Hi, I'd like us to build a vacuum manifold for solid phase extraction, for labs that clean up water and food samples before analysis. It runs 24 cartridges side by side. People must be able to watch every single stream drip, shut off any position they aren't using, and collect each stream in its own tube or let it all run to waste inside. We expect to sell about 500 a year.

Cartridges have Luer ends to ISO 80369-7. Tubes are 16 x 75 and 16 x 100 mm, and some labs use 12 x 75, 13 x 75 and 13 x 100. All the tubes should lift out together, and each outlet should reach at least 5 mm into its tube so that drips don't cross over. Samples may only touch small parts that can be changed. When the top is off and standing on the bench, keep the outlets at least 10 mm clear of it.

The lab's pump moves about 20 l/min, has its own liquid trap, and connects by hose of 7 to 8 mm bore. We work at up to 60 kPa below atmosphere. The user has to read the vacuum and set it with one hand, going from shut to vented in no more than a turn and a half, and with the pump still running that should leave less than 10 kPa. Somebody will tug the hose, so allow 50 N sideways at its connection. It lives in a fume hood at 5 to 40 °C and gets water, ethanol, methanol, acetonitrile and hexane on it. Without cartridges, keep it within 450 mm long, 160 mm deep and 250 mm high, and under 7.5 kg so one person can move it.

## Design

**Seeing 24 streams**

Visibility settles the layout. A 16 mm tube wants a 17 mm hole, and with a 4 mm web that makes a pitch of 21 mm. One row of 24 would be 504 mm long, over the 450 limit. Four rows of six are compact, but the two inner rows hide behind the outer ones. Two rows of 12 put every stream next to a long clear wall. I set the rows 41 mm apart, so the aisle between them takes the rack's posts and finger holes.

The walls must be clear and stand acetonitrile. Acrylic and polycarbonate don't, and a box of glued plates depends on its glue. So the chamber is one piece of pressed soda-lime glass, annealed, with the rim ground flat. Pressing asks for draft (0.5°), round corners and heavy, even walls.

I design for 68 kPa, a little above the 60 asked. The worst place is the long wall, 266 mm inside. Taken as a strip held at both ends, with no help from the floor, a 14 mm wall sees 0.068 x 266² / (2 x 14²) = 12 MPa. The floor carries part of that, and I estimate about 7 MPa, which is as much as I want in annealed glass under a lasting load. A 10 mm wall would double it. The floor spans only 69 mm, so 9 mm gives 2 MPa.

**A lid that air holds down**

Clamps would be one more thing to undo, and the air does their work. Over the middle of the rim, 282 x 86 mm, 68 kPa presses with 1.65 kN. The ground rim offers about 9,100 mm², so the gasket sees 0.18 MPa. Closed-cell polyethylene foam, 5 mm thick, gives about 30% there. A flat gasket under a flat lid would seal too, but nothing would centre the lid on the rim. I mill a groove 8 mm deep instead. It grips the foam sideways without glue and takes in 4.5 mm of the rim, with 1 mm of play outside.

The lid is white PP sheet, 19 mm thick. Across its 86 mm span the bending stress is about 1.3 MPa where the groove leaves 11 mm, and about 1.2 MPa through a row of ports. Four acetal legs stand outside the glass, which brings the lid to 340 x 144 mm.

With the bleed shut, a strong pump could take the glass well past 68 kPa. So a bought relief valve, with a taped R1/4 stem and an FFKM seal, stands in the lid between the rows. The plain lid sees 1.0 MPa at mid-span, so even tripled at the holes for this valve and the guides it stays near 3.

Luer sockets cut straight into the lid would let samples touch it. Each port therefore gets one moulded fitting that passes right through: female lock on top, male slip below. A plain band of 6.6 mm, pulled by a 1/4-28 thread into a reamed 6.5 mm seat, seals it without tape. A clear tip pushes onto the male cone. Stock Luer lock plugs shut idle ports. Fittings and tips run to 12,000 a year each, so they are injection moulded.

**One hole for hose, gauge and bleed**

Three connections could mean three holes in glass. I put all three on one turned PP body and drill one hole of 15 mm. It belongs in an end wall: over 72 mm the same strip sum gives 0.9 MPa, so even tripled at the hole's edge it stays under 3. The bending that the long walls pass round the corners comes on top, and is least near the floor, where the hole is.

A nut inside pulls a hard land, 2 mm high, onto the glass, and the land sets a 2.5 mm O-ring at 20% squeeze. The ring is FFKM, because FKM swells in methanol and acetonitrile.

For the bleed, a rubber-faced needle would meet the same solvents. I use a knurled PTFE ring that shuts on a 20° cone over two 2.5 mm vents. One turn lifts it 1 mm and opens 0.342 mm square to the cone; round both vents that is 2 x π x 2.5 x 0.342 = 5.4 mm². A small FKM O-ring beyond the seat, where only room air comes, centres the ring and holds its setting. A stop collar ends the travel at one turn. Its thread is left-handed, so the opening ring tightens it. The vents point upward, so waste runs back out of them. The gauge is bought: 41 mm, 0 to 30 inHg, with an R1/8 stem. Its polycarbonate window won't stand acetonitrile and must become glass before release.

**Tubes under the outlets**

A rack of fixed height would suit only one tube length. Mine has a base, three grooved posts, a dimpled shelf under the tubes and a drilled shelf round them. Moulded C-clips, 6,000 a year, snap into grooves 9.5 mm apart and hold each shelf from below and above, with 0.25 mm of play. For 100 mm tubes the dimpled shelf drops three grooves. A second drilled shelf, with 13.5 mm holes, takes 13 mm tubes. In it a 12 mm tube could lean 2 mm in all, as much as the tip has room for, so 12 mm tubes get a third, with 12.5 mm holes. Of the two shelves not in use, one lies under the tray and the other leans against its back, within the lid's depth. Base and shelves are milled from PP sheet, which needs only stock thicknesses and sensible webs. Posts and guides are turned. The tray is milled from slab.

Left to the groove and the glass, lid and rack could be 2.6 mm apart, more than the 2 mm that a 12 mm tube leaves the tip. So three PP sleeves hang from the lid as guides and slip over the posts about 5 mm before the tips reach the tubes. Their 10.4 mm bore leaves 0.2 mm each way on the 10 mm posts, and with 0.3 for holes and threads that makes 0.5. The rack slides to suit, or its posts bend and take the tubes along. The middle post stands out of line with the others, so a lid turned the wrong way round stays up on the posts.

**Putting it together**

The neck O-ring, bleed ring, collar and wall O-ring go onto the valve body. The chamber goes into the tray, the body goes through the wall, and the nut is tightened while a bar in the gauge port keeps the body upright. Then the taped gauge goes in. The rack is built outside and lowered in. The lid gets its fittings, the taped relief valve, legs, guides, gasket and tips, then goes on. With the ports plugged, each unit is tested under vacuum behind a shield.

**Against the brief**

- Positions and shut-off: met, with 24 ports in two rows and a plug for each. Visibility: not shown, as from the front alone the back row is seen only past the front tubes. A trial in a hood must show every drip, or the rows be staggered.
- Size: met, 396 x 144 x 240 mm, over the nipple and the relief valve with the lid vented. The valve stands 35 mm above the lid, and any other bought in its place may stand at most 250 - 205 = 45 mm.
- Mass: met at about 6.65 kg. The glass is 1.91 litres x 2.5 = 4.78 kg, the lid 0.72, the tray 0.46, the rest about 0.69.
- 60 kPa: the lid is met, as even tripled at the groove's corner 1.3 MPa makes 4, and PP bears about 6 for years at 40 °C. The glass and the tightness of the joints are to be tested.
- Outlets 5 mm into the tubes: met, with 17 mm for 75 mm tubes and 13 mm for 100 mm ones, and 1.5 mm less when vented. Sideways, the guides hold lid and rack within 0.5 mm of each other. A 12 mm tube leaves the tip only about 2 mm. It can lean about 0.5 mm in its 12.5 mm hole, and the shelves' play of 0.15 mm on the posts can add another 0.5 mm, so the worst is 0.5 + 0.5 + 0.5 = 1.5 mm. A 16 mm tube can lean 0.5 mm more, but leaves the tip about 4 mm.
- All tubes out together: met, by two finger holes.
- Outlets above the bench: met, 16 mm.
- Luer ends: drawn with the 6% cones of ISO 80369-7; the moulded parts are to be gauged and leak-tested.
- Samples touch only small changeable parts: met, by fittings and tips.
- Setting range: met, one turn. With 20 l/min through 5.4 mm² I estimate 6 to 7 kPa left; to be tested, as is the ring's drag, on which setting it with one hand depends.
- Reading and hose: met, by the dial and by 9 mm barbs.
- 50 N on the hose: the 8 mm nipple sees 50 x 15 / 43 mm³ = 17 MPa, which PP takes for a moment, as even at 40 °C it yields above 20. The wall joint needs about 1,030 N of clamp to keep the whole land down, and PP relaxes under the 1,030 / 108 mm² = 9.5 MPa in the shank, so the nut needs a spring, or the body a plastic that creeps less, before that is tested.
- 5 to 40 °C: met for fit; when warm, the rack base grows 261 x 0.00015 x 20 = 0.8 mm and has 2.2. Solvents: not met by the gauge's window until it is glass; the rest is to be tested, above all hexane on PP.

One weak spot hangs on a bought part. If the relief valve fails, a strong pump with the bleed shut can approach full vacuum, where I estimate 10 MPa in the glass, and it could burst beside the user. Before release the valve must be tested to open above 60 kPa and let in the pump's 20 l/min before 68, and its seal to stand the solvents. It could still stick later, so a second valve or a guard round the glass has to be added too.

Other limits remain. Waste deeper than about 17 mm, some 0.3 litre with the rack out but only 0.17 with it in, runs out to the pump's trap. That is 12.5 ml a port at best, so the buyer must say whether the trap may take the rest. The 100 mm tubes can't go a groove lower, because the shelf would meet the wall nut. The two stored shelves are loose, so whoever moves the unit has to carry them separately until the tray gets a catch for each. For want of room, the valve body's fine threads, the posts' studs and the relief valve's stem engage less than two diameters, so their strength has yet to be worked out.

design.py (build123d, millimetres) builds the pieces and their assembly, and ends with product, the parts list, where each made piece names the folder of its shop programs. Its other words: bodies: what moves as one, the first standing still; joins: how the copies of a body hold; joints: a tree, each at 0 in the pose drawn; after: joints that move first; holds_by: the pair that keeps a setting, or hand, or load; loose: taken away before the rest moves; stops: copies that meet at the end of a range; order: each copy with the way it comes from, and how far; show: about six seconds of the product at work; comes_out: pulls right out; beside: lies by the product; bends: pressed aside as the other moves; carries: the load of its use; yearly: how many are made in a year; spec: the ratings, loads, sizes and flows of such a product; lead: screwed in along its way; fills: oil, gas, sand, potting or vacuum in a vessel, not drawn.

FILE: design.py
"""Vacuum manifold with 24 Luer ports for solid phase extraction."""

from math import pi, radians, tan

from build123d import *


UP = (Align.CENTER, Align.CENTER, Align.MIN)
DOWN = (Align.CENTER, Align.CENTER, Align.MAX)
DRAFT = 0.5  # on pressed and moulded walls
SLOPE = tan(radians(DRAFT))

# Tray
TRAY_L, TRAY_W, TRAY_H, TRAY_R, TRAY_EDGE = 325, 116, 38, 6, 2
CHANNEL_W, CHANNEL_H, CHANNEL_R = 84, 13, 3
POCKET_L, POCKET_W, POCKET_Z, POCKET_R = 298, 100, 19, 5.5
SCALLOP_R = 16

# Chamber, at its rim
GLASS_L, GLASS_W, GLASS_H, GLASS_R = 298, 100, 170, 5
RIB_W, RIB_H, RIB_R = 9, 2, 5
WALL, FLOOR = 14, 9  # 6.7 MPa at the working vacuum, 10 at a full one
ROOM_R, FLOOR_R, FOOT_R, RIM_BEVEL = 8, 6, 3, 0.8
WALL_HOLE_D = 15
ROOM_L, ROOM_W = GLASS_L - 2 * (RIB_H + WALL), GLASS_W - 2 * WALL
RIM_Z = POCKET_Z + GLASS_H

# Lid, gasket and legs
LID_L, LID_W, LID_T, LID_R, LID_BEVEL = 340, 144, 19, 6, 4
GROOVE_PLAY, GROOVE_W, GROOVE_DEPTH, GROOVE_R = 1, 18, 8, 6
GROOVE = (GLASS_L + 2 * GROOVE_PLAY, GLASS_W + 2 * GROOVE_PLAY, GROOVE_R)
ISLAND = (GROOVE[0] - 2 * GROOVE_W, GROOVE[1] - 2 * GROOVE_W, GROOVE_R)
GASKET_T, GASKET_GRIP = 5, 0.5
GASKET_SQUEEZE = 1.5  # drawn as under vacuum; vented, the lid lies this much higher
GASKET_OUTSIDE = (GROOVE[0] + 2 * GASKET_GRIP, GROOVE[1] + 2 * GASKET_GRIP, GROOVE_R + GASKET_GRIP)
GASKET_INSIDE = (ISLAND[0] - 2 * GASKET_GRIP, ISLAND[1] - 2 * GASKET_GRIP, GROOVE_R - GASKET_GRIP)
LID_Z = RIM_Z - GASKET_SQUEEZE + GASKET_T - GROOVE_DEPTH
PORTS_A_ROW, PORT_PITCH, ROW_PITCH = 12, 21, 41
PORTS = [((i - (PORTS_A_ROW - 1) / 2) * PORT_PITCH, side * ROW_PITCH / 2) for side in (-1, 1) for i in range(PORTS_A_ROW)]
PORT_SEAT_D, PORT_SEAT_DEPTH, PORT_RELIEF_D, PORT_RELIEF_DEPTH = 6.5, 4, 7, 3  # the seat is reamed
LEG_D, LEG_L, LEG_X, LEG_Y = 10, 51, 155, 57
LEGS = [(i * LEG_X, j * LEG_Y) for j in (-1, 1) for i in (-1, 1)]
STUD_D, STUD_PITCH, LEG_STUD_L, POST_STUD_L = 6, 1, 13.5, 7.5  # M6 on legs, guides and posts
LEG_THREAD_DEPTH, LEG_HOLE_DEPTH = 15, 16.5
RELIEF_W, RELIEF_DEPTH, EDGE = 1.5, 0.7, 0.5  # thread reliefs and broken edges

# Relief valve, between the rows of ports; its taped R1/4 stem is drawn without its taper
SAFETY_AT, SAFETY_STANDOFF, SAFETY_D, SAFETY_H, SAFETY_AF, SAFETY_HEX_H = (42, 0), 3, 16, 32, 17, 10
SAFETY_THREAD_D, SAFETY_PITCH, SAFETY_THREAD_L, SAFETY_BORE = 13.16, 1.337, 14, 6
SAFETY_DRILL_D, SAFETY_TAP_DEPTH = 11.5, 13

# Luer cones and lock, ISO 80369-7
LUER_TAPER, LUER_TIP_D, LUER_MOUTH_D = 0.06, 3.96, 4.29
LUER_L, LUER_DEPTH, LUER_SEAT = 7.6, 8.5, 6.2  # seated so deep, the cones are 0.04 tight
LOCK_ROOT, LOCK_CREST, LOCK_LEAD, LOCK_REACH = 8, 7, 5, 2.2  # two starts, right hand
LOCK_FROM, LOCK_TURNS, LOCK_LAND, LOCK_FLANK = 0.9, 1.1, 0.4, 25  # runs into the collar's floor, so the lugs lift the plug as it is undone
HUB_D, HUB_L, LUG_D, LUG_W, LUG_T = 6.5, 5.6, 7.8, 3, 0.85

# Bulkhead fitting
HEX_AF, HEX_CORNERS, HEX_H = 8, 8.9, 2.5
PORT_D, PORT_THREAD_PITCH, PORT_THREAD_L = 6.35, 0.907, 15.5  # 1/4-28 UNF
BAND_D, BAND_L = PORT_SEAT_D + 0.1, 3  # drawn into the lid's seat by the thread, it seals the port and holds against a plug's torque
SPOUT_D, FITTING_BORE, SPOUT_BORE = 5, 3.3, 2.2
MOUTH_Z = HEX_H + HUB_L

# Plug and tip
PLUG_D, PLUG_H, PLUG_FLUTES, FLUTE_D = 11, 6.8, 24, 0.7
PLUG_CORE_D, PLUG_FILLET = 2, 0.4
COLLAR_DEPTH = LUER_L - LOCK_REACH
TIP_D, TIP_L, TIP_SLANT, TIP_LAND = 6.3, 33.5, 45, 0.5

# Rack
SHELF_L, SHELF_W, SHELF_T, SHELF_R = 258, 68, 6.35, 3
TUBE_HOLE_D = 17  # for tubes of 16
SMALL_HOLE_D, NARROW_HOLE_D = 13.5, 12.5  # the exchange shelves, for tubes of 13 and of 12; the first lies between the tray's runners until it is wanted
NARROW_LEAN, NARROW_Y, NARROW_Z = 10, 65, 34.6  # the second stands on its long edge and leans against the tray's back
FINGER_D, FINGER_X = 20, 38
DIMPLE_R, DIMPLE_DEPTH = 8, 2.5  # the round bottom of a 16 mm tube
BASE_L, BASE_W, BASE_T, BASE_R, BASE_BEVEL = 261, 68, 8, 7, 5.5  # 0.6 clear of the glass at the sides and 1.1 at the ends, where it grows most when warm
NOTCH_X, NOTCH_Y, NOTCH_R = 119, -4, 6  # pass the wall nut either way round
POST_D, POST_L, POST_LEAD, POST_HOLE_D, POST_X, POST_Y = 10, 142, 2, 10.3, 105, 5
POSTS = [(-POST_X, POST_Y), (0, -POST_Y), (POST_X, POST_Y)]
GUIDE_D, GUIDE_L, GUIDE_BORE, GUIDE_LEAD, GUIDE_WEB = 15, 32, 10.4, 1.5, 4  # under the lid; they take the posts before the tips reach the tubes
SLOTS, SLOT_FIRST, SLOT_PITCH, SLOT_W, SLOT_D = 11, 12, 9.5, 1.85, 7.5
CENTRE_D = 2.5  # the lathe centre's hole in the stud
CENTRE_DEPTH = CENTRE_D / 2 / tan(radians(30))
DIMPLE_SLOT, TUBE_SLOT = 4, 8  # counted from 0; set for 16 x 75 tubes; for tubes 100 long the dimple shelf goes down to groove 1
CLIP_D, CLIP_T, TAB_W, TAB_REACH = 13.5, 1.6, 5, 12
CLIP_BORE, CLIP_MOUTH, CLIP_LEAD = 7.2, 6.5, 30
KEEL_AT, KEEL_L, KEEL_W, KEEL_H = 8.5, 5, 1.2, 1.3  # under the tab; it holds down the shelf below
BASE_Z = POCKET_Z + FLOOR
POST_Z = BASE_Z + BASE_T

# Wall joint: the nut draws the body's land hard onto the glass, which sets the squeeze of the O-ring round it
VALVE_Y, VALVE_Z = -18, 47
WALL_CORD, LAND_D, LAND_H = 2.5, 20, 2
PILOT_D, PILOT_L = WALL_HOLE_D - 0.3, 10
NUT_AF, NUT_CORNERS, NUT_T, NUT_FACE, NUT_BEVEL = 19, 21, 8, 18.5, 30  # clear of the chamber's corner and of a shelf in groove 1
SHANK_D, SHANK_L, SHANK_THREAD_L, FINE_PITCH = 14, 24, 12, 1  # M14 x 1, for walls 1 thicker or thinner too
WALL_X = GLASS_L / 2 - RIB_H - (RIM_Z - VALVE_Z) * SLOPE
VALVE = Plane((WALL_X, VALVE_Y, VALVE_Z), (SLOPE, 0, 1), (1, 0, -SLOPE))  # square to the drafted wall: z points out of the chamber, x up

# Valve body; places on the neck count from its shoulder
BODY_D, BODY_L, GAUGE_AT = 26, 38, 27
SHOULDER_AT = LAND_H + BODY_L
VALVE_BORE, NECK_D, NECK_L = 5, 18.3, 9
SEAT_L, SEAT_ANGLE = 5.5, 20  # the ring shuts on this cone, and opens it by 5.4 mm2 evenly over one turn
SEAT_TAPER = 2 * tan(radians(SEAT_ANGLE))
SEAT_D = NECK_D + SEAT_TAPER * SEAT_L
VENT_AT, VENT_D, VENT_L, VENT_TURNS = 2.8, 2.5, 9.5, (-45, 45)  # both rise from the bore, so that waste runs back
GLAND_AT, GLAND_W, GLAND_ROOT = 6.2, 2, 16.1
NECK_RING_D, NECK_CORD = 16, 1.5  # on the dry side of the seat; it centres the ring and holds its setting
SPINDLE_D, SPINDLE_END = 16, 16.5  # M16 x 1
NOSE_D = 12  # M12 x 1 left hand, so that the opening ring tightens its stop collar
NIPPLE_D, NIPPLE_L, FLARE_L, BARB_D, BARB_L, BARBS = 8, 18, 3, 9, 5, 2  # for hose of 7 to 8 bore, or rubber hose of 1/4 inch
NIPPLE_TIP_D, NIPPLE_LEAD = 6, 1.5
GAUGE_DRILL_D, GAUGE_TAP_DEPTH, GAUGE_HOLE_DEPTH = 8.6, 8.5, 11  # Rp1/8

# Bleed ring and its stop collar
RING_D, RING_W, RING_AT = 29, 11, 0.5
RING_LIFT = 1  # from shut to open
RING_MOUTH, RING_BORE, RING_BORE_DEPTH = SEAT_D - SEAT_TAPER * RING_AT, 18.6, 9
RING_SEAT_L = (RING_MOUTH - RING_BORE) / SEAT_TAPER
SLEEVE_D, SLEEVE_L, COLLAR_BORE = 20, 3.5, 20.5
COLLAR_L, COLLAR_EDGE = 10, 1.5
COLLAR_AT = RING_AT + RING_W + RING_LIFT
NOSE_END = COLLAR_AT + COLLAR_L

# Gauge
GAUGE_D, GAUGE_DEPTH, GAUGE_BACK, GAUGE_C = 41, 24, 9, 26
GAUGE_SW, GAUGE_CORNER, GAUGE_STANDOFF = 14, 1, 2.5
GAUGE_THREAD_D, GAUGE_PITCH, GAUGE_THREAD_L, GAUGE_BORE = 9.73, 0.907, 9, 2  # R1/8, taped, wedges in its port; drawn without its taper
CASE_D, CASE_R, BEZEL_W, BEZEL_R = 39, 2, 7, 1.5
WINDOW_D, WINDOW_T, DIAL_SUNK, DIAL_T = 36, 1, 5, 0.5
SCALE_SWEEP, SCALE_R, TICKS = 270, 17, [(61, 2, 0.3), (7, 4, 0.6)]  # count, length, width: each half inch of mercury, and each five
POINTER_L, POINTER_TAIL, POINTER_T, POINTER_OFF, POINTER_EYE = 16, 9, 0.4, 1.2, 7
POINTER_WIDTHS, ARBOR_D, ARBOR_HEAD_D, ARBOR_HEAD_H = (3.6, 2, 0.4), 2, 5, 0.8
DIAL_SCREW_D, DIAL_SCREW_H, DIAL_SCREWS = 3.5, 0.8, [(-3.5, -10), (3.5, -10)]
GAUGE_FRONT = GAUGE_DEPTH - GAUGE_BACK
DIAL_AT = GAUGE_FRONT - DIAL_SUNK
DIAL_PLANE = Plane((0, 0, GAUGE_C), (1, 0, 0), (0, -1, 0))
GAUGE = VALVE.location * Location((BODY_D / 2 + GAUGE_STANDOFF, 0, LAND_H + GAUGE_AT), (180, 90, 0))


def turned(profile):
    """A solid of revolution about Z, from (diameter, z) points."""
    with BuildPart() as solid:
        with BuildSketch(Plane.XZ):
            Polygon(*[(d / 2, z) for d, z in profile], align=None)
        revolve(axis=Axis.Z)
    return solid.part


def drilled(d, depth):
    """What a drill takes out, downward from z = 0, with its point."""
    return turned([(0, 0), (d, 0), (d, -depth), (0, -depth - 0.3 * d)])


def stud(length):
    """The outline of an M6 stud under a shoulder at z = 0, from its end upward."""
    root = STUD_D - 2 * RELIEF_DEPTH
    return [(root, -length), (STUD_D, RELIEF_DEPTH - length), (STUD_D, -RELIEF_W), (root, -RELIEF_W), (root, 0)]


def make_tray():
    with BuildPart() as tray:
        with BuildSketch():
            RectangleRounded(TRAY_L, TRAY_W, TRAY_R)
        extrude(amount=TRAY_H)
        fillet(tray.edges().group_by(Axis.Z)[-1], TRAY_EDGE)
        with BuildSketch(Plane.XY.offset(POCKET_Z)):
            RectangleRounded(POCKET_L, POCKET_W, POCKET_R)
        extrude(amount=TRAY_H, mode=Mode.SUBTRACT)
        with BuildSketch(Plane.YZ):  # room for the fingers, between two runners
            RectangleRounded(CHANNEL_W, 2 * CHANNEL_H, CHANNEL_R)
        extrude(amount=TRAY_L, both=True, mode=Mode.SUBTRACT)
        with BuildSketch(Plane.YZ), Locations((VALVE_Y, VALVE_Z)):  # clears the valve
            Circle(SCALLOP_R)
        extrude(amount=TRAY_L, mode=Mode.SUBTRACT)
    return tray.part


def chamber_room():
    with BuildPart() as room:
        with BuildSketch(Plane.XY.offset(GLASS_H)):
            RectangleRounded(ROOM_L, ROOM_W, ROOM_R)
        extrude(amount=FLOOR - GLASS_H, taper=DRAFT)
        fillet(room.edges().group_by(Axis.Z)[0], FLOOR_R)
    return room.part


def make_chamber(holed=True):
    with BuildPart() as chamber:
        with BuildSketch(Plane.XY.offset(GLASS_H)):
            RectangleRounded(GLASS_L, GLASS_W, GLASS_R)
        extrude(amount=-GLASS_H, taper=DRAFT)
        fillet(chamber.edges().group_by(Axis.Z)[0], FOOT_R)
        for side in (-1, 1):  # the end walls lie back between corner ribs
            with BuildSketch(Plane.XY.offset(GLASS_H + 1)), Locations((side * (GLASS_L / 2 - RIB_H + RIB_R), 0)):
                RectangleRounded(2 * RIB_R, GLASS_W - 2 * RIB_W, RIB_R - EDGE)
            extrude(amount=GLASS_H + 2, dir=(-side * SLOPE, 0, -1), mode=Mode.SUBTRACT)
        add(chamber_room(), mode=Mode.SUBTRACT)
        chamfer(chamber.edges().group_by(Axis.Z)[-1], RIM_BEVEL)
        if holed:
            with Locations(Pos(0, 0, -POCKET_Z) * VALVE.location):
                Cylinder(WALL_HOLE_D / 2, 4 * WALL, mode=Mode.SUBTRACT)
    return chamber.part


def make_lid():
    with BuildPart() as lid:
        with BuildSketch():
            RectangleRounded(LID_L, LID_W, LID_R)
        extrude(amount=LID_T)
        chamfer(lid.edges().group_by(Axis.Z)[-1], LID_BEVEL)
        chamfer(lid.edges().group_by(Axis.Z)[0], EDGE)
        with BuildSketch():  # takes the gasket and the chamber's rim
            RectangleRounded(*GROOVE)
            RectangleRounded(*ISLAND, mode=Mode.SUBTRACT)
        extrude(amount=GROOVE_DEPTH, mode=Mode.SUBTRACT)
        with Locations(*PORTS):
            Cylinder(PORT_D / 2, LID_T, align=UP, mode=Mode.SUBTRACT)
            Cylinder(PORT_RELIEF_D / 2, PORT_RELIEF_DEPTH, align=UP, mode=Mode.SUBTRACT)
            with Locations((0, 0, LID_T)):
                Cylinder(PORT_SEAT_D / 2, PORT_SEAT_DEPTH, align=DOWN, mode=Mode.SUBTRACT)
        with Locations(*LEGS, *POSTS):  # the guides hang over the posts
            Cylinder(STUD_D / 2, LEG_THREAD_DEPTH, align=UP, mode=Mode.SUBTRACT)
            Cylinder((STUD_D - STUD_PITCH) / 2, LEG_HOLE_DEPTH, align=UP, mode=Mode.SUBTRACT)
        with Locations(SAFETY_AT):  # the relief valve's port
            Cylinder(SAFETY_DRILL_D / 2, LID_T, align=UP, mode=Mode.SUBTRACT)
            with Locations((0, 0, LID_T)):
                Cylinder(SAFETY_THREAD_D / 2, SAFETY_TAP_DEPTH, align=DOWN, mode=Mode.SUBTRACT)
    return lid.part


def make_gasket():
    # Closed-cell polyethylene foam that gives 30% under 0.18 MPa, a little wider than its groove
    with BuildPart() as gasket:
        with BuildSketch():
            RectangleRounded(*GASKET_OUTSIDE)
            RectangleRounded(*GASKET_INSIDE, mode=Mode.SUBTRACT)
        extrude(amount=GASKET_T)
    return gasket.part


def make_leg():
    return turned([(0, -LEG_STUD_L), *stud(LEG_STUD_L), (LEG_D, 0), (LEG_D, LEG_L - EDGE), (LEG_D - 2 * EDGE, LEG_L), (0, LEG_L)])


def make_guide():
    # A sleeve for a post's top; z = 0 bears on the lid
    return turned([(0, -LEG_STUD_L), *stud(LEG_STUD_L), (GUIDE_D, 0), (GUIDE_D, GUIDE_L - EDGE), (GUIDE_D - 2 * EDGE, GUIDE_L),
                   (GUIDE_BORE + 2 * GUIDE_LEAD, GUIDE_L), (GUIDE_BORE, GUIDE_L - GUIDE_LEAD), (GUIDE_BORE, GUIDE_WEB), (0, GUIDE_WEB)])


def make_relief_valve():
    # Bought; drawn shut and without its works; z = 0 is the stem's shoulder
    with BuildPart() as valve:
        with BuildSketch():
            RegularPolygon(SAFETY_AF / 2, 6, major_radius=False)
        extrude(amount=SAFETY_HEX_H)
        add(turned([(0, SAFETY_H), (SAFETY_D - 2 * EDGE, SAFETY_H), (SAFETY_D, SAFETY_H - EDGE), (SAFETY_D, 0), (SAFETY_THREAD_D, 0),
                    (SAFETY_THREAD_D, EDGE - SAFETY_THREAD_L), (SAFETY_THREAD_D - 2 * EDGE, -SAFETY_THREAD_L),
                    (SAFETY_BORE, -SAFETY_THREAD_L), (SAFETY_BORE, 0), (0, 0)]))
    return valve.part


def make_fitting():
    # Luer female lock above, Luer male slip below; z = 0 bears on the lid
    spout_end, rise = -LID_T - LUER_L, LUG_W / 2 * LOCK_LEAD / (pi * LUG_D)
    with BuildPart() as fitting:
        with BuildSketch(Plane.YZ.shift_origin((0, 0, MOUTH_Z))):  # two lugs, whose undersides follow the lock thread
            Polygon((-LUG_W / 2, 0), (-LUG_W / 2, -LUG_T - rise), (LUG_W / 2, -LUG_T + rise), (LUG_W / 2, 0), align=None)
        extrude(amount=LUG_D)
        add(fitting.part.rotate(Axis.Z, 180))
        Cylinder(LUG_D / 2, 2 * MOUTH_Z, align=UP, mode=Mode.INTERSECT)
        add(turned([(0, spout_end), (LUER_TIP_D, spout_end), (LUER_TIP_D + LUER_TAPER * LUER_L, -LID_T), (SPOUT_D, -LID_T),
                    (SPOUT_D, -PORT_THREAD_L - RELIEF_DEPTH), (PORT_D, -PORT_THREAD_L), (PORT_D, -BAND_L - EDGE), (BAND_D, -BAND_L), (BAND_D, 0),
                    (HUB_D, 0), (HUB_D, MOUTH_Z), (0, MOUTH_Z)]))
        with BuildSketch():
            RegularPolygon(HEX_AF / 2, 6, major_radius=False, rotation=30)
            Circle(HEX_CORNERS / 2, mode=Mode.INTERSECT)
        extrude(amount=HEX_H)
        add(fitting_bore(), mode=Mode.SUBTRACT)
    return fitting.part


def fitting_bore():
    seat_end, spout_end, step = MOUTH_Z - LUER_DEPTH, -LID_T - LUER_L, -PORT_THREAD_L
    waist = SPOUT_BORE - 2 * SLOPE * (step - spout_end)
    return turned([(0, MOUTH_Z), (LUER_MOUTH_D, MOUTH_Z), (LUER_MOUTH_D - LUER_TAPER * LUER_DEPTH, seat_end), (FITTING_BORE, seat_end - EDGE),
                   (FITTING_BORE - 2 * SLOPE * PORT_THREAD_L, step + 1), (waist, step), (SPOUT_BORE, spout_end), (0, spout_end)])


def lock_ridge():
    """One start of the lock thread, turned so that it lies under a lug when the cone is home."""
    flank, sunk = tan(radians(LOCK_FLANK)), LOCK_ROOT + 0.2
    top_at = lambda d: LOCK_FROM + (d - LUG_D) / 2 * flank
    under = top_at(LOCK_CREST) - LOCK_LAND
    with BuildPart() as ridge:
        with BuildLine() as path:
            Helix(LOCK_LEAD, LOCK_TURNS * LOCK_LEAD, LOCK_ROOT / 2)
        with BuildSketch(Plane.XZ):
            Polygon((LOCK_CREST / 2, top_at(LOCK_CREST)), (LOCK_CREST / 2, under),
                    (sunk / 2, under - (sunk - LOCK_CREST) / 2 * flank), (sunk / 2, top_at(sunk)), align=None)
        sweep(path=path.line, is_frenet=True)
    return ridge.part.rotate(Axis.Z, -360 * (LUER_SEAT - LOCK_REACH - LUG_T - LOCK_FROM) / LOCK_LEAD)


def make_plug():
    # A stock Luer male lock plug; z = 0 is the collar's rim
    top_d = PLUG_D - 2 * SLOPE * PLUG_H
    with BuildPart() as plug:
        add(turned([(0, PLUG_H), (top_d - 2 * EDGE, PLUG_H), (top_d, PLUG_H - EDGE), (PLUG_D, 0), (LOCK_ROOT, 0), (LOCK_ROOT, COLLAR_DEPTH),
                    (LUER_TIP_D + LUER_TAPER * LUER_L, COLLAR_DEPTH), (LUER_TIP_D, -LOCK_REACH),
                    (PLUG_CORE_D, -LOCK_REACH), (PLUG_CORE_D - 2 * SLOPE * LUER_L, COLLAR_DEPTH), (0, COLLAR_DEPTH)]))
        fillet(plug.edges().filter_by(GeomType.CIRCLE).filter_by_position(Axis.Z, COLLAR_DEPTH - EDGE, COLLAR_DEPTH + EDGE), PLUG_FILLET)
        with PolarLocations(PLUG_D / 2, PLUG_FLUTES, start_angle=180 / PLUG_FLUTES):
            Cone(FLUTE_D / 2 - 2 * SLOPE * PLUG_H, FLUTE_D / 2, PLUG_H, align=UP, mode=Mode.SUBTRACT)
        with PolarLocations(0, 2):
            add(lock_ridge())
    return plug.part


def tip_bore():
    throat = LUER_MOUTH_D - LUER_TAPER * LUER_DEPTH
    return turned([(0, 0), (LUER_MOUTH_D, 0), (throat, -LUER_DEPTH), (throat - 2 * SLOPE * (TIP_L - LUER_DEPTH), -TIP_L), (0, -TIP_L)])


def make_tip():
    # Luer female slip; z = 0 is its mouth
    end_r = TIP_D / 2 - SLOPE * TIP_L
    with BuildPart() as tip:
        Cone(end_r, TIP_D / 2, TIP_L, align=DOWN)
        add(tip_bore(), mode=Mode.SUBTRACT)
        split(bisect_by=Plane((end_r - TIP_LAND, 0, -TIP_L), z_dir=(tan(radians(TIP_SLANT)), 0, 1)))
    return tip.part


def make_base():
    with BuildPart() as base:
        with BuildSketch():
            RectangleRounded(BASE_L, BASE_W, BASE_R)
        extrude(amount=BASE_T)
        chamfer(base.edges().group_by(Axis.Z)[0], BASE_BEVEL)  # clears the floor's fillets
        with BuildSketch(), PolarLocations(0, 2), Locations((NOTCH_X, NOTCH_Y)):
            RectangleRounded(BASE_W, BASE_W, NOTCH_R, align=(Align.MIN, Align.MAX))
        extrude(amount=BASE_T, mode=Mode.SUBTRACT)
        with Locations(*POSTS):
            Cylinder(STUD_D / 2, BASE_T, align=UP, mode=Mode.SUBTRACT)
    return base.part


def slot_z(k):
    """The lower flank of a post's groove, above the base."""
    return SLOT_FIRST + k * SLOT_PITCH


def make_post():
    with BuildPart() as post:
        add(turned([(0, CENTRE_DEPTH - POST_STUD_L), (CENTRE_D, -POST_STUD_L), *stud(POST_STUD_L),
                    (POST_D, 0), (POST_D, POST_L - POST_LEAD), (POST_D - 2 * POST_LEAD, POST_L), (0, POST_L)]))
        with BuildSketch(*[Plane.XY.offset(slot_z(k)) for k in range(SLOTS)]):
            Circle(POST_D)
            Circle(SLOT_D / 2, mode=Mode.SUBTRACT)
        extrude(amount=SLOT_W, mode=Mode.SUBTRACT)
    return post.part


def shelf_blank():
    with BuildPart() as shelf:
        with BuildSketch():
            RectangleRounded(SHELF_L, SHELF_W, SHELF_R)
            with Locations(*POSTS):
                Circle(POST_HOLE_D / 2, mode=Mode.SUBTRACT)
        extrude(amount=SHELF_T)
    return shelf.part


def make_tube_shelf(hole_d=TUBE_HOLE_D):
    with BuildPart() as shelf:
        add(shelf_blank())
        with Locations(*PORTS):
            Cylinder(hole_d / 2, SHELF_T, align=UP, mode=Mode.SUBTRACT)
        with GridLocations(2 * FINGER_X, 0, 2, 1):
            Cylinder(FINGER_D / 2, SHELF_T, align=UP, mode=Mode.SUBTRACT)
        with Locations(*[(x, y, SHELF_T) for x, y in PORTS]):  # lead-ins
            Cone(hole_d / 2, hole_d / 2 + EDGE, EDGE, align=DOWN, mode=Mode.SUBTRACT)
    return shelf.part


def make_small_tube_shelf():
    return make_tube_shelf(SMALL_HOLE_D)


def make_narrow_tube_shelf():
    return make_tube_shelf(NARROW_HOLE_D)


def make_dimple_shelf():
    with BuildPart() as shelf:
        add(shelf_blank())
        with Locations(*[(x, y, SHELF_T - DIMPLE_DEPTH + DIMPLE_R) for x, y in PORTS]):
            Sphere(DIMPLE_R, mode=Mode.SUBTRACT)
    return shelf.part


def make_clip():
    # Its arms snap past the root of a groove and stay sprung on it
    throat_x = -(CLIP_BORE**2 - CLIP_MOUTH**2) ** 0.5 / 2 - EDGE
    flare = CLIP_MOUTH / 2 + CLIP_D / 2 * tan(radians(CLIP_LEAD))
    with BuildPart() as clip:
        with BuildSketch():
            Circle(CLIP_D / 2)
            with Locations((TAB_REACH / 2, 0)):
                SlotOverall(TAB_REACH, TAB_W)
            Circle(CLIP_BORE / 2, mode=Mode.SUBTRACT)
            Polygon((0, CLIP_MOUTH / 2), (throat_x, CLIP_MOUTH / 2), (throat_x - CLIP_D / 2, flare),
                    (throat_x - CLIP_D / 2, -flare), (throat_x, -CLIP_MOUTH / 2), (0, -CLIP_MOUTH / 2), align=None, mode=Mode.SUBTRACT)
        extrude(amount=CLIP_T)
        with BuildSketch(), Locations((KEEL_AT, 0)):
            SlotOverall(KEEL_L, KEEL_W)
        extrude(amount=-KEEL_H)
    return clip.part


def nipple():
    """The nipple's outline from its tip back to its root, counted from the shoulder."""
    tip, rise = NOSE_END + NIPPLE_L, (BARB_D - NIPPLE_D) / 2
    barbs = [p for k in range(BARBS) for p in ((NIPPLE_D, tip - k * BARB_L), (BARB_D, tip - (k + 1) * BARB_L + rise))]
    return [(NIPPLE_TIP_D, tip), (NIPPLE_D, tip - NIPPLE_LEAD), *barbs[1:], (NIPPLE_D, tip - BARBS * BARB_L), (NIPPLE_D, NOSE_END + FLARE_L), (NOSE_D - 2 * RELIEF_DEPTH, NOSE_END)]


def thread_end(d, end, shoulder):
    """The outline of an outside thread from its chamfered end down to a relief at its shoulder."""
    root = d - 2 * RELIEF_DEPTH
    return [(root, end), (d, end - RELIEF_DEPTH), (d, shoulder + RELIEF_W), (root, shoulder + RELIEF_W), (root, shoulder)]


def shank():
    """The body's outline from the end of its shank up to the O-ring's face, counted from the glass."""
    return [(SHANK_D - 2 * RELIEF_DEPTH, -SHANK_L), (SHANK_D, RELIEF_DEPTH - SHANK_L), (SHANK_D, -PILOT_L - EDGE), (PILOT_D, -PILOT_L), (PILOT_D, 0),
            (LAND_D, 0), (LAND_D, LAND_H), (BODY_D, LAND_H)]


def vents():
    """The vents' mouths, each square to the seat."""
    r = (SEAT_D - SEAT_TAPER * VENT_AT) / 2
    return [Rot(0, 0, turn) * Location((r, 0, VENT_AT), (0, 90 - SEAT_ANGLE, 0)) for turn in VENT_TURNS]


def make_valve_body():
    # z = 0 is the shoulder; the shank points to -z, the gauge port to +x
    with BuildPart() as body:
        add(turned([(VALVE_BORE, NOSE_END + NIPPLE_L), *nipple()[:-1], *thread_end(NOSE_D, NOSE_END, SPINDLE_END), *thread_end(SPINDLE_D, SPINDLE_END, NECK_L),
                    (NECK_D - EDGE, NECK_L), (NECK_D, NECK_L - EDGE), (NECK_D, SEAT_L), (SEAT_D, 0), (BODY_D, 0),
                    *[(d, z - SHOULDER_AT) for d, z in reversed(shank())], (VALVE_BORE, -SHOULDER_AT - SHANK_L)]))
        with BuildSketch(Plane.XY.offset(GLAND_AT)):
            Circle(BODY_D / 2)
            Circle(GLAND_ROOT / 2, mode=Mode.SUBTRACT)
        extrude(amount=GLAND_W, mode=Mode.SUBTRACT)
        with Locations(*vents()):
            Cylinder(VENT_D / 2, 2 * VENT_L, mode=Mode.SUBTRACT)
        with Locations(Plane.YZ.location * Pos(0, GAUGE_AT - BODY_L, BODY_D / 2)):  # the gauge's port
            Cylinder(GAUGE_THREAD_D / 2, GAUGE_TAP_DEPTH, align=DOWN, mode=Mode.SUBTRACT)
            add(drilled(GAUGE_DRILL_D, GAUGE_HOLE_DEPTH), mode=Mode.SUBTRACT)
    return body.part


def make_bleed_ring():
    # Its PTFE cone seals on the body's with no rubber, and leads in the neck's O-ring; the grip is knurled, and drawn plain
    end = RING_W + SLEEVE_L
    return turned([(RING_MOUTH, 0), (RING_D - 2 * EDGE, 0), (RING_D, EDGE), (RING_D, RING_W - EDGE), (RING_D - 2 * EDGE, RING_W), (SLEEVE_D, RING_W), (SLEEVE_D, end),
                   (SPINDLE_D, end), (SPINDLE_D, RING_BORE_DEPTH), (RING_BORE, RING_BORE_DEPTH), (RING_BORE, RING_SEAT_L)])


def make_collar():
    floor = SPINDLE_END - COLLAR_AT
    return turned([(COLLAR_BORE, 0), (BODY_D, 0), (BODY_D, COLLAR_L - COLLAR_EDGE), (BODY_D - 2 * COLLAR_EDGE, COLLAR_L),
                   (NOSE_D, COLLAR_L), (NOSE_D, floor), (COLLAR_BORE, floor)])


def nut_outline():
    """The nut's turned outline, from the round face that bears on the glass."""
    return [(NUT_FACE, NUT_T), (NUT_CORNERS, NUT_T - (NUT_CORNERS - NUT_FACE) / 2 * tan(radians(NUT_BEVEL))), (NUT_CORNERS, 0)]


def make_wall_nut():
    with BuildPart() as nut:
        with BuildSketch():
            RegularPolygon(NUT_AF / 2, 6, major_radius=False)
        extrude(amount=NUT_T)
        add(turned([(SHANK_D, 0), *reversed(nut_outline()), (SHANK_D, NUT_T)]), mode=Mode.INTERSECT)
    return nut.part


def make_o_ring(bore, cord):
    with BuildPart() as ring:
        Torus((bore + cord) / 2, cord / 2)
    return ring.part


def make_gauge_stem():
    with BuildPart() as stem:
        Box(GAUGE_SW, GAUGE_SW, GAUGE_C, align=UP)
        chamfer(stem.edges().filter_by(Axis.Z), GAUGE_CORNER)
        with Locations(DIAL_PLANE):
            Cylinder(CASE_D / 2, GAUGE_DEPTH, mode=Mode.SUBTRACT)
        Cylinder(GAUGE_THREAD_D / 2, GAUGE_THREAD_L, align=DOWN)
        chamfer(stem.edges().group_by(Axis.Z)[0], EDGE)
        Cylinder(GAUGE_BORE / 2, GAUGE_THREAD_L, align=DOWN, mode=Mode.SUBTRACT)
    return stem.part


def make_gauge_case():
    with BuildPart() as case:
        with BuildSketch(DIAL_PLANE.offset(-GAUGE_BACK)):
            Circle(CASE_D / 2)
        extrude(amount=GAUGE_DEPTH - 2 * WINDOW_T)
        fillet(case.edges().group_by(Axis.Y)[-1], CASE_R)
        with BuildSketch(DIAL_PLANE.offset(DIAL_AT - DIAL_T)):
            Circle(WINDOW_D / 2)
        extrude(amount=GAUGE_DEPTH, mode=Mode.SUBTRACT)
        with BuildSketch(DIAL_PLANE.offset(DIAL_AT - DIAL_T)), Locations(*DIAL_SCREWS):  # the heads of the dial's screws
            Circle(DIAL_SCREW_D / 2)
        extrude(amount=DIAL_T + DIAL_SCREW_H)
        with BuildSketch(DIAL_PLANE.offset(DIAL_AT + DIAL_SCREW_H / 2)), Locations(*DIAL_SCREWS):
            Rectangle(DIAL_SCREW_D + 1, DIAL_SCREW_H / 2)
        extrude(amount=DIAL_SCREW_H, mode=Mode.SUBTRACT)
    return case.part


def make_gauge_bezel():
    with BuildPart() as bezel:
        with BuildSketch(DIAL_PLANE.offset(GAUGE_FRONT)):
            Circle(GAUGE_D / 2)
        extrude(amount=-BEZEL_W)
        fillet(bezel.edges().group_by(Axis.Y)[0], BEZEL_R)
        with BuildSketch(DIAL_PLANE.offset(GAUGE_FRONT - WINDOW_T)):
            Circle(CASE_D / 2)
        extrude(amount=-BEZEL_W, mode=Mode.SUBTRACT)
        with Locations(DIAL_PLANE):
            Cylinder(WINDOW_D / 2, GAUGE_DEPTH, align=UP, mode=Mode.SUBTRACT)
    return bezel.part


def make_gauge_window():
    with BuildPart() as window:
        with BuildSketch(DIAL_PLANE.offset(GAUGE_FRONT - WINDOW_T)):
            Circle(CASE_D / 2)
        extrude(amount=-WINDOW_T)
    return window.part


def make_gauge_dial():
    with BuildPart() as dial:
        with BuildSketch(DIAL_PLANE.offset(DIAL_AT)):
            Circle(WINDOW_D / 2)
            for count, length, width in TICKS:
                with PolarLocations(SCALE_R - length / 2, count, 90 - SCALE_SWEEP / 2, SCALE_SWEEP, endpoint=True):
                    Rectangle(length, width, mode=Mode.SUBTRACT)
            with Locations(*DIAL_SCREWS):
                Circle(DIAL_SCREW_D / 2, mode=Mode.SUBTRACT)
        extrude(amount=-DIAL_T)
    return dial.part


def make_gauge_pointer():
    side = [(width / 2, along) for width, along in zip(POINTER_WIDTHS, (-POINTER_TAIL, 0, POINTER_L))]
    with BuildPart() as pointer:
        with BuildSketch(DIAL_PLANE.offset(DIAL_AT + POINTER_OFF)):
            Circle(POINTER_EYE / 2)
            with Locations(Rot(0, 0, -SCALE_SWEEP / 2)):
                Polygon(*side, *[(-x, y) for x, y in reversed(side)], align=None)
            Circle(ARBOR_D / 2, mode=Mode.SUBTRACT)
        extrude(amount=POINTER_T)
    return pointer.part


def make_gauge_hub():
    with BuildPart() as hub:
        with BuildSketch(DIAL_PLANE.offset(DIAL_AT)):
            Circle(ARBOR_D / 2)
        extrude(amount=POINTER_OFF + POINTER_T)
        with BuildSketch(DIAL_PLANE.offset(DIAL_AT + POINTER_OFF + POINTER_T)):
            Circle(ARBOR_HEAD_D / 2)
        extrude(amount=ARBOR_HEAD_H)
    return hub.part


def on_valve(out, up=0):
    """A place on the valve's axis, or above it, counted from the outside of the glass."""
    return VALVE.location * Pos(up, 0, out)


CLIP_SLOTS = [DIMPLE_SLOT, DIMPLE_SLOT + 1, TUBE_SLOT, TUBE_SLOT + 1]
SHELF_Z = POST_Z + slot_z(TUBE_SLOT) + CLIP_T
LID_TOP = LID_Z + LID_T
PLUG_Z = LID_TOP + MOUTH_Z - LUER_SEAT + LOCK_REACH
TIP_Z = LID_Z - LUER_L + LUER_SEAT

if __name__ == "__main__":
    leg, guide, fitting, plug, tip, post, clip = make_leg(), make_guide(), make_fitting(), make_plug(), make_tip(), make_post(), make_clip()
    assembly = Compound(children=[
        Location((0, 0, 0)) * make_tray(),  # Tray-1
        Location((0, 0, POCKET_Z)) * make_chamber(),  # Chamber-1
        on_valve(SHOULDER_AT) * make_valve_body(),  # Valve body-1
        on_valve(LAND_H / 2) * make_o_ring(LAND_D, WALL_CORD),  # Wall O-ring-1
        on_valve(-WALL - NUT_T) * make_wall_nut(),  # Wall nut-1
        on_valve(SHOULDER_AT + GLAND_AT + GLAND_W / 2) * make_o_ring(NECK_RING_D, NECK_CORD),  # Neck O-ring-1
        on_valve(SHOULDER_AT + RING_AT) * make_bleed_ring(),  # Bleed ring-1
        on_valve(SHOULDER_AT + COLLAR_AT) * make_collar(),  # Stop collar-1
        GAUGE * make_gauge_stem(),  # Gauge stem-1
        GAUGE * make_gauge_case(),  # Gauge case-1
        GAUGE * make_gauge_bezel(),  # Gauge bezel-1
        GAUGE * make_gauge_window(),  # Gauge window-1
        GAUGE * make_gauge_dial(),  # Gauge dial-1
        GAUGE * make_gauge_pointer(),  # Gauge pointer-1
        GAUGE * make_gauge_hub(),  # Gauge hub-1
        Location((0, 0, BASE_Z)) * make_base(),  # Rack base-1
        *[Location((x, y, POST_Z)) * post for x, y in POSTS],  # Post
        *[Location((x, y, POST_Z + slot_z(k)), (0, 0, 180 if x > 0 else 0)) * clip for k in CLIP_SLOTS for x, y in POSTS],  # Clip
        Location((0, 0, POST_Z + slot_z(DIMPLE_SLOT) + CLIP_T)) * make_dimple_shelf(),  # Dimple shelf-1
        Location((0, 0, SHELF_Z)) * make_tube_shelf(),  # Tube shelf-1
        Location((0, 0, 0)) * make_small_tube_shelf(),  # Small tube shelf-1
        Location((0, NARROW_Y, NARROW_Z), (90 + NARROW_LEAN, 0, 0)) * make_narrow_tube_shelf(),  # Narrow tube shelf-1
        Location((0, 0, LID_Z)) * make_lid(),  # Lid-1
        Location((0, 0, LID_Z + GROOVE_DEPTH - GASKET_T)) * make_gasket(),  # Gasket-1
        *[Location((x, y, LID_Z), (180, 0, 0)) * leg for x, y in LEGS],  # Leg
        *[Location((x, y, LID_Z), (180, 0, 0)) * guide for x, y in POSTS],  # Guide
        Location((*SAFETY_AT, LID_TOP + SAFETY_STANDOFF)) * make_relief_valve(),  # Relief valve-1
        *[Location((x, y, LID_TOP)) * fitting for x, y in PORTS],  # Luer fitting
        *[Location((x, y, TIP_Z)) * tip for x, y in PORTS],  # Tip
        *[Location((x, y, PLUG_Z)) * plug for x, y in PORTS],  # Plug
    ])


def copies(name, last, first=1):
    return [f"{name}-{k}" for k in range(first, last + 1)]


def thread(male, d, pitch, z0, z1, at=(0, 0), **more):
    return {"male": male, "d": d, "pitch": pitch, "from": [*at, z0], "to": [*at, z1], **more}


def point(place):
    return list(place.position)


def made(folder, material, finish, **more):
    return {"folder": folder, "material": material, "finish": finish, **more}


def gauge_part(material, finish, grams, **more):
    return {"bought": "vacuum gauge 41, 0 to 30 inHg, R1/8 below", "material": material, "finish": finish, "grams": grams, **more}


def put(names, way, travel):
    return {"put": [names] if isinstance(names, str) else names, "from": way, "travel": travel}


def clips(level):
    """The steps that push on the three clips of one level, each from the side of its tab."""
    return [put(f"Clip-{3 * level + k + 1}", [-1 if x > 0 else 1, 0, 0], 14) for k, (x, y) in enumerate(POSTS)]


N = len(PORTS)
ABOVE, BELOW, RIGHT, OUTSIDE, INSIDE = [0, 0, 1], [0, 0, -1], [1, 0, 0], list(VALVE.z_dir), list(-VALVE.z_dir)
NATURAL, WHITE = "#ebe9dc plastic", "#f4f4f2 plastic"
GAUGE_COPIES = ["Gauge stem-1", "Gauge case-1", "Gauge bezel-1", "Gauge window-1", "Gauge dial-1", "Gauge pointer-1", "Gauge hub-1"]
RING_TURN = 360 * RING_LIFT / FINE_PITCH
PLUG_TURN, LID_LIFT = 450, 200
WORKING_VACUUM = 0.68  # bar
FIRST_X, FIRST_Y = PORTS[0]
NIPPLE_MOUTH = point(on_valve(SHOULDER_AT + NOSE_END + NIPPLE_L - 1))
RING_MIDDLE = point(on_valve(SHOULDER_AT + RING_AT + RING_W / 2))
PULLED_CLIP, CLIP_AT = "Clip-11", [TAB_REACH - TAB_W / 2, -POST_Y, POST_Z + slot_z(TUBE_SLOT + 1) + CLIP_T / 2]
TIP_AT = [FIRST_X, FIRST_Y, TIP_Z - LUER_DEPTH]


def act(name, joint, start, end, grip, at, hold, by, curve):
    return {"act": name, "joint": joint, "from": start, "to": end, "grip": grip, "at": at, "hold": hold, "by": by, "curve": curve, "source": "worked"}


def mate_act(name, mate, end, at, hold, by, curve):
    return {"act": name, "mate": mate, "from": 0, "to": end, "at": at, "hold": hold, "by": by, "curve": curve, "source": "worked"}


ACTS = [
    act("lift lid", "lid", GASKET_SQUEEZE, 60, "Lid-1", [0, 6 - LID_W / 2, LID_Z], "Chamber-1", [], [[GASKET_SQUEEZE, 8.4], [60, 8.4]]),
    act("luer slip: pull a tip off", "tip", 0, 10, "Tip-1", TIP_AT, "Lid-1", [["Tip-1", "Luer fitting-1"]], [[0, 0], [0.1, 18], [0.7, 0], [10, 0]]),
    act("lift rack", "rack", 0, GLASS_H, "Tube shelf-1", [FINGER_X - FINGER_D / 2 - 3, 0, SHELF_Z], "Chamber-1", [], [[0, 3.1], [GLASS_H, 3.1]]),
    act("pull a shelf clip off", "clip", 0, 12, PULLED_CLIP, CLIP_AT, "Post-2", [[PULLED_CLIP, "Post-2"]], [[0, 0], [0.5, 10], [2, 6], [3, 0], [3.4, -1], [3.9, 0], [12, 0]]),
    mate_act("tube from hole", "16x75 tube", 60, [FIRST_X, FIRST_Y, SHELF_Z + SHELF_T], "Tube shelf-1", [], [[0, 0.2], [60, 0.2]]),
    mate_act("hose on barb", "hose, 7 bore", NIPPLE_L - FLARE_L, NIPPLE_MOUTH, "Valve body-1", ["the hose stretching over the barbs"],
             [[0, 0], [5, 25], [6, 20], [10, 35], [11, 28], [NIPPLE_L - FLARE_L, 38]]),
    act("luer lock", "plug", 0, PLUG_TURN, "Plug-1", [FIRST_X, FIRST_Y, PLUG_Z + PLUG_H / 2], "Lid-1", [["Plug-1", "Luer fitting-1"]], [[0, 60], [20, 35], [50, 2], [PLUG_TURN, 1]]),
    mate_act("luer slip", "syringe", LUER_SEAT, [FIRST_X, FIRST_Y, LID_TOP + MOUTH_Z], "Luer fitting-1", ["the cartridge's cone wedging"], [[0, 0], [5.5, 1], [LUER_SEAT, 25]]),
    act("open the bleed ring", "bleed", 0, RING_TURN, "Bleed ring-1", RING_MIDDLE, "Valve body-1",
        [["Neck O-ring-1", "Bleed ring-1"], ["Valve body-1", "Bleed ring-1"]], [[0, 350], [25, 50], [350, 50], [RING_TURN, 350]]),
]

product = {
    "name": "SPE vacuum manifold, 24 ports",
    "yearly": 500,
    "pieces": {
        "Tray": made("tray", "PP", NATURAL),
        "Chamber": made("chamber", "soda-lime glass", "clear"),
        "Valve body": made("valve_body", "PP", WHITE, threads=[
            thread(True, SHANK_D, FINE_PITCH, -SHOULDER_AT - SHANK_L, SHANK_THREAD_L - SHOULDER_AT - SHANK_L),
            thread(True, SPINDLE_D, FINE_PITCH, NECK_L + RELIEF_W, SPINDLE_END),
            thread(True, NOSE_D, FINE_PITCH, SPINDLE_END + RELIEF_W, NOSE_END, left=True)]),
        "Wall O-ring": {"bought": f"ORING {LAND_D}x{WALL_CORD}", "material": "rubber FFKM"},
        "Wall nut": made("wall_nut", "PP", WHITE, threads=[thread(False, SHANK_D, FINE_PITCH, 0, NUT_T)]),
        "Neck O-ring": {"bought": f"ORING {NECK_RING_D}x{NECK_CORD}", "material": "rubber FKM"},
        "Bleed ring": made("bleed_ring", "PTFE", WHITE, threads=[thread(False, SPINDLE_D, FINE_PITCH, RING_BORE_DEPTH, RING_W + SLEEVE_L)]),
        "Stop collar": made("stop_collar", "PP", WHITE, threads=[thread(False, NOSE_D, FINE_PITCH, SPINDLE_END - COLLAR_AT, COLLAR_L, left=True)]),
        "Gauge stem": gauge_part("brass", "brass", 14, threads=[thread(True, GAUGE_THREAD_D, GAUGE_PITCH, 0, -GAUGE_THREAD_L)]),
        "Gauge case": gauge_part("mild steel S235", "black paint", 40),
        "Gauge bezel": gauge_part("mild steel S235", "chrome", 4),
        "Gauge window": gauge_part("PC", "clear", 1.5),
        "Gauge dial": gauge_part("aluminium", "white paint", 1.5),
        "Gauge pointer": gauge_part("aluminium", "black paint", 0.1),
        "Gauge hub": gauge_part("brass", "brass", 0.1),
        "Rack base": made("rack_base", "PP", NATURAL, threads=[thread(False, STUD_D, STUD_PITCH, 0, BASE_T, at) for at in POSTS]),
        "Post": made("post", "PP", NATURAL, threads=[thread(True, STUD_D, STUD_PITCH, -POST_STUD_L, -RELIEF_W)]),
        "Clip": made("clip", "PP", NATURAL, flexible=True),
        "Dimple shelf": made("dimple_shelf", "PP", NATURAL),
        "Tube shelf": made("tube_shelf", "PP", NATURAL),
        "Small tube shelf": made("small_tube_shelf", "PP", NATURAL),
        "Narrow tube shelf": made("narrow_tube_shelf", "PP", NATURAL),
        "Lid": made("lid", "PP", "white plastic", threads=[
            *[thread(False, PORT_D, PORT_THREAD_PITCH, PORT_RELIEF_DEPTH, LID_T - PORT_SEAT_DEPTH, at) for at in PORTS],
            *[thread(False, STUD_D, STUD_PITCH, 0, LEG_THREAD_DEPTH, at) for at in LEGS + POSTS],
            thread(False, SAFETY_THREAD_D, SAFETY_PITCH, LID_T - SAFETY_TAP_DEPTH, LID_T, SAFETY_AT)]),
        "Gasket": made("gasket", "foam", "white plastic"),
        "Leg": made("leg", "acetal (POM)", "black plastic", threads=[thread(True, STUD_D, STUD_PITCH, -LEG_STUD_L, -RELIEF_W)]),
        "Guide": made("guide", "PP", NATURAL, threads=[thread(True, STUD_D, STUD_PITCH, -LEG_STUD_L, -RELIEF_W)]),
        "Relief valve": {"bought": "vacuum relief valve, R1/4, FFKM seal, to open above 60 kPa and pass 20 l/min before 68", "material": "brass", "finish": "brass", "grams": 50,
                         "threads": [thread(True, SAFETY_THREAD_D, SAFETY_PITCH, -SAFETY_THREAD_L, 0)]},
        "Luer fitting": made("luer_fitting", "PP medical", WHITE, threads=[thread(True, PORT_D, PORT_THREAD_PITCH, -PORT_THREAD_L, -BAND_L - EDGE)]),
        "Tip": made("tip", "PP medical", "clear"),
        "Plug": {"bought": "male Luer lock plug, ISO 80369-7, PP, red", "material": "PP medical", "finish": "#e8281c plastic", "grams": 0.4},
    },
    "bodies": {
        "chamber": ["Tray-1", "Chamber-1"],
        "ring": ["Bleed ring-1"],
        "pointer": ["Gauge pointer-1", "Gauge hub-1"],
        "rack": ["Rack base-1", *copies("Post", 3), *[c for c in copies("Clip", 12) if c != PULLED_CLIP], "Dimple shelf-1", "Tube shelf-1"],
        "clip": [PULLED_CLIP],
        "lid": ["Lid-1", "Gasket-1", "Relief valve-1", *copies("Leg", 4), *copies("Guide", 3), *copies("Luer fitting", N), *copies("Tip", N, 2), *copies("Plug", N, 2)],
        "tip": ["Tip-1"],
        "plug": ["Plug-1"],
    },
    "joins": [
        ["Chamber-1", "Tray-1", "rests"],
        ["Gauge bezel-1", "Gauge case-1", "press"],
        ["Gasket-1", "Lid-1", "press"],
        *[[fitting, "Lid-1", "press"] for fitting in copies("Luer fitting", N)],
        *[[f"{name}-{k}", f"Luer fitting-{k}", "press"] for name in ("Tip", "Plug") for k in range(2, N + 1)],
        *[[f"Clip-{k + 1}", f"Post-{k % 3 + 1}", "snap"] for k in range(12) if f"Clip-{k + 1}" != PULLED_CLIP],
        *[[shelf, f"Clip-{first + k}", "rests"] for shelf, first in (("Dimple shelf-1", 1), ("Tube shelf-1", 7)) for k in range(3)],
    ],
    "bends": [[PULLED_CLIP, "Post-2"]],
    "joints": [
        {"name": "bleed", "type": "screw", "on": "chamber", "moves": "ring", "at": RING_MIDDLE, "axis": OUTSIDE, "pitch": FINE_PITCH,
         "range": [0, RING_TURN], "holds_by": ["Neck O-ring-1", "Bleed ring-1"]},
        {"name": "vacuum", "type": "hinge", "on": "chamber", "moves": "pointer", "at": point(GAUGE * Pos(0, -DIAL_AT, GAUGE_C)), "axis": [0, -1, 0],
         "range": [0, SCALE_SWEEP], "holds_by": "load"},
        {"name": "lid", "type": "slide", "on": "chamber", "moves": "lid", "at": [0, 0, LID_Z], "axis": ABOVE, "range": [0, LID_LIFT], "loose": True},
        {"name": "rack", "type": "slide", "on": "chamber", "moves": "rack", "at": [0, 0, BASE_Z], "axis": ABOVE, "range": [0, GLASS_H], "loose": True, "after": {"lid": LID_LIFT}},
        {"name": "plug", "type": "screw", "on": "lid", "moves": "plug", "at": [FIRST_X, FIRST_Y, PLUG_Z], "axis": ABOVE, "pitch": LOCK_LEAD,
         "range": [0, PLUG_TURN], "comes_out": True, "holds_by": ["Plug-1", "Luer fitting-1"]},
        {"name": "tip", "type": "slide", "on": "lid", "moves": "tip", "at": TIP_AT, "axis": BELOW, "range": [0, 10], "comes_out": True, "after": {"lid": LID_LIFT},
         "holds_by": ["Tip-1", "Luer fitting-1"]},
        {"name": "clip", "type": "slide", "on": "rack", "moves": "clip", "at": CLIP_AT, "axis": RIGHT, "range": [0, 12], "comes_out": True, "after": {"lid": LID_LIFT, "rack": GLASS_H},
         "holds_by": [PULLED_CLIP, "Post-2"]},
    ],
    "stops": [
        {"joint": "bleed", "at": 0, "between": ["Bleed ring-1", "Valve body-1"]},
        {"joint": "bleed", "at": RING_TURN, "between": ["Bleed ring-1", "Stop collar-1"]},
    ],
    "order": [
        {"put": ["Tray-1"]},
        put("Chamber-1", ABOVE, 30),
        {"group": "valve", "steps": [
            {"put": ["Valve body-1"]}, put("Neck O-ring-1", OUTSIDE, 45), put("Bleed ring-1", OUTSIDE, 45), put("Stop collar-1", OUTSIDE, 35), put("Wall O-ring-1", INSIDE, 30)]},
        put("@valve", OUTSIDE, 45),
        put("Wall nut-1", INSIDE, 15),  # a bar in the gauge's port holds the body upright meanwhile
        put(GAUGE_COPIES, list(VALVE.x_dir), 15),
        {"group": "rack", "steps": [
            {"put": ["Rack base-1"]}, put(copies("Post", 3), ABOVE, 15),
            *clips(0), put("Dimple shelf-1", ABOVE, 100), *clips(1), *clips(2), put("Tube shelf-1", ABOVE, 60), *clips(3)]},
        put("@rack", ABOVE, GLASS_H),
        {"group": "lid", "steps": [
            {"put": ["Lid-1"]}, put(copies("Luer fitting", N), ABOVE, 30), put("Relief valve-1", ABOVE, 15),
            put(copies("Leg", 4), BELOW, 15), put(copies("Guide", 3), BELOW, 15), put("Gasket-1", BELOW, 15), put(copies("Tip", N), BELOW, 10)]},
        put("@lid", ABOVE, 60),
        *[put(f"Plug-{k + 1}", ABOVE, 10) | {"lead": LOCK_LEAD, "at": [x, y, PLUG_Z]} for k, (x, y) in enumerate(PORTS)],
        put("Small tube shelf-1", RIGHT, 300),
        put("Narrow tube shelf-1", [0, 1, 0], 60),
    ],
    "beside": ["Small tube shelf-1", "Narrow tube shelf-1"],
    "show": [
        {"move": {"vacuum": round(WORKING_VACUUM * SCALE_SWEEP)}, "seconds": 1},
        {"move": {"bleed": RING_TURN, "vacuum": 0}, "seconds": 1.5},
        {"move": {"plug": PLUG_TURN}, "seconds": 0.7},
        {"move": {"plug": 0}, "seconds": 0.6},
        {"move": {"lid": LID_LIFT}, "seconds": 1.2},
        {"move": {"rack": GLASS_H}, "seconds": 1.2},
    ],
    "carries": [{"on": ["Dimple shelf-1"], "newtons": 6}],  # 24 full tubes
    "fills": [{"in": "Chamber-1", "of": "vacuum", "litres": 2.5}],
    "spec": {
        "mates": [["Luer fitting-1", "luer female lock"], ["Luer fitting-1", "luer male"], ["Plug-1", "luer male lock"], ["Tip-1", "luer female"],
                  ["Tube shelf-1", "16x100 hole"], ["Small tube shelf-1", "13x75 hole"], ["Small tube shelf-1", "13x100 hole"]],
        # The sample wets the first three; waste, drips and splashes the others
        "wetted": ["Luer fitting-1", "Tip-1", "Plug-1", "Chamber-1", "Lid-1", "Gasket-1", "Rack base-1", "Post-1", "Clip-1", "Dimple shelf-1", "Tube shelf-1",
                   "Small tube shelf-1", "Narrow tube shelf-1", "Guide-1", "Valve body-1", "Wall nut-1", "Wall O-ring-1", "Bleed ring-1"],
        "meets": ["water", "ethanol", "methanol", "acetonitrile", "hexane"],
        "range_c": [5, 40],
        "bar": -WORKING_VACUUM,
        "loads": [{"in": "Chamber-1", "bar": -WORKING_VACUUM}, {"on": "Valve body-1", "newtons": 50, "way": BELOW, "at": NIPPLE_MOUTH}],
        "acts": ACTS,
        "flows": [
            {"of": "air", "bar": -WORKING_VACUUM, "in": point(on_valve(SHOULDER_AT + RING_AT / 2, (SEAT_D + BODY_D) / 4)), "out": NIPPLE_MOUTH,
             "open": {"bleed": RING_TURN}, "shut": {"bleed": 0}, "bore": 2},
            {"of": "water", "bar": -WORKING_VACUUM, "in": [FIRST_X, FIRST_Y, LID_TOP - 2], "out": [FIRST_X, FIRST_Y, TIP_Z - TIP_L + TIP_D], "bore": 1.8},
            {"of": "air", "bar": -WORKING_VACUUM, "in": [FINGER_X, 0, RIM_Z - 20], "out": NIPPLE_MOUTH, "bore": VALVE_BORE - 1},
        ],
    },
}
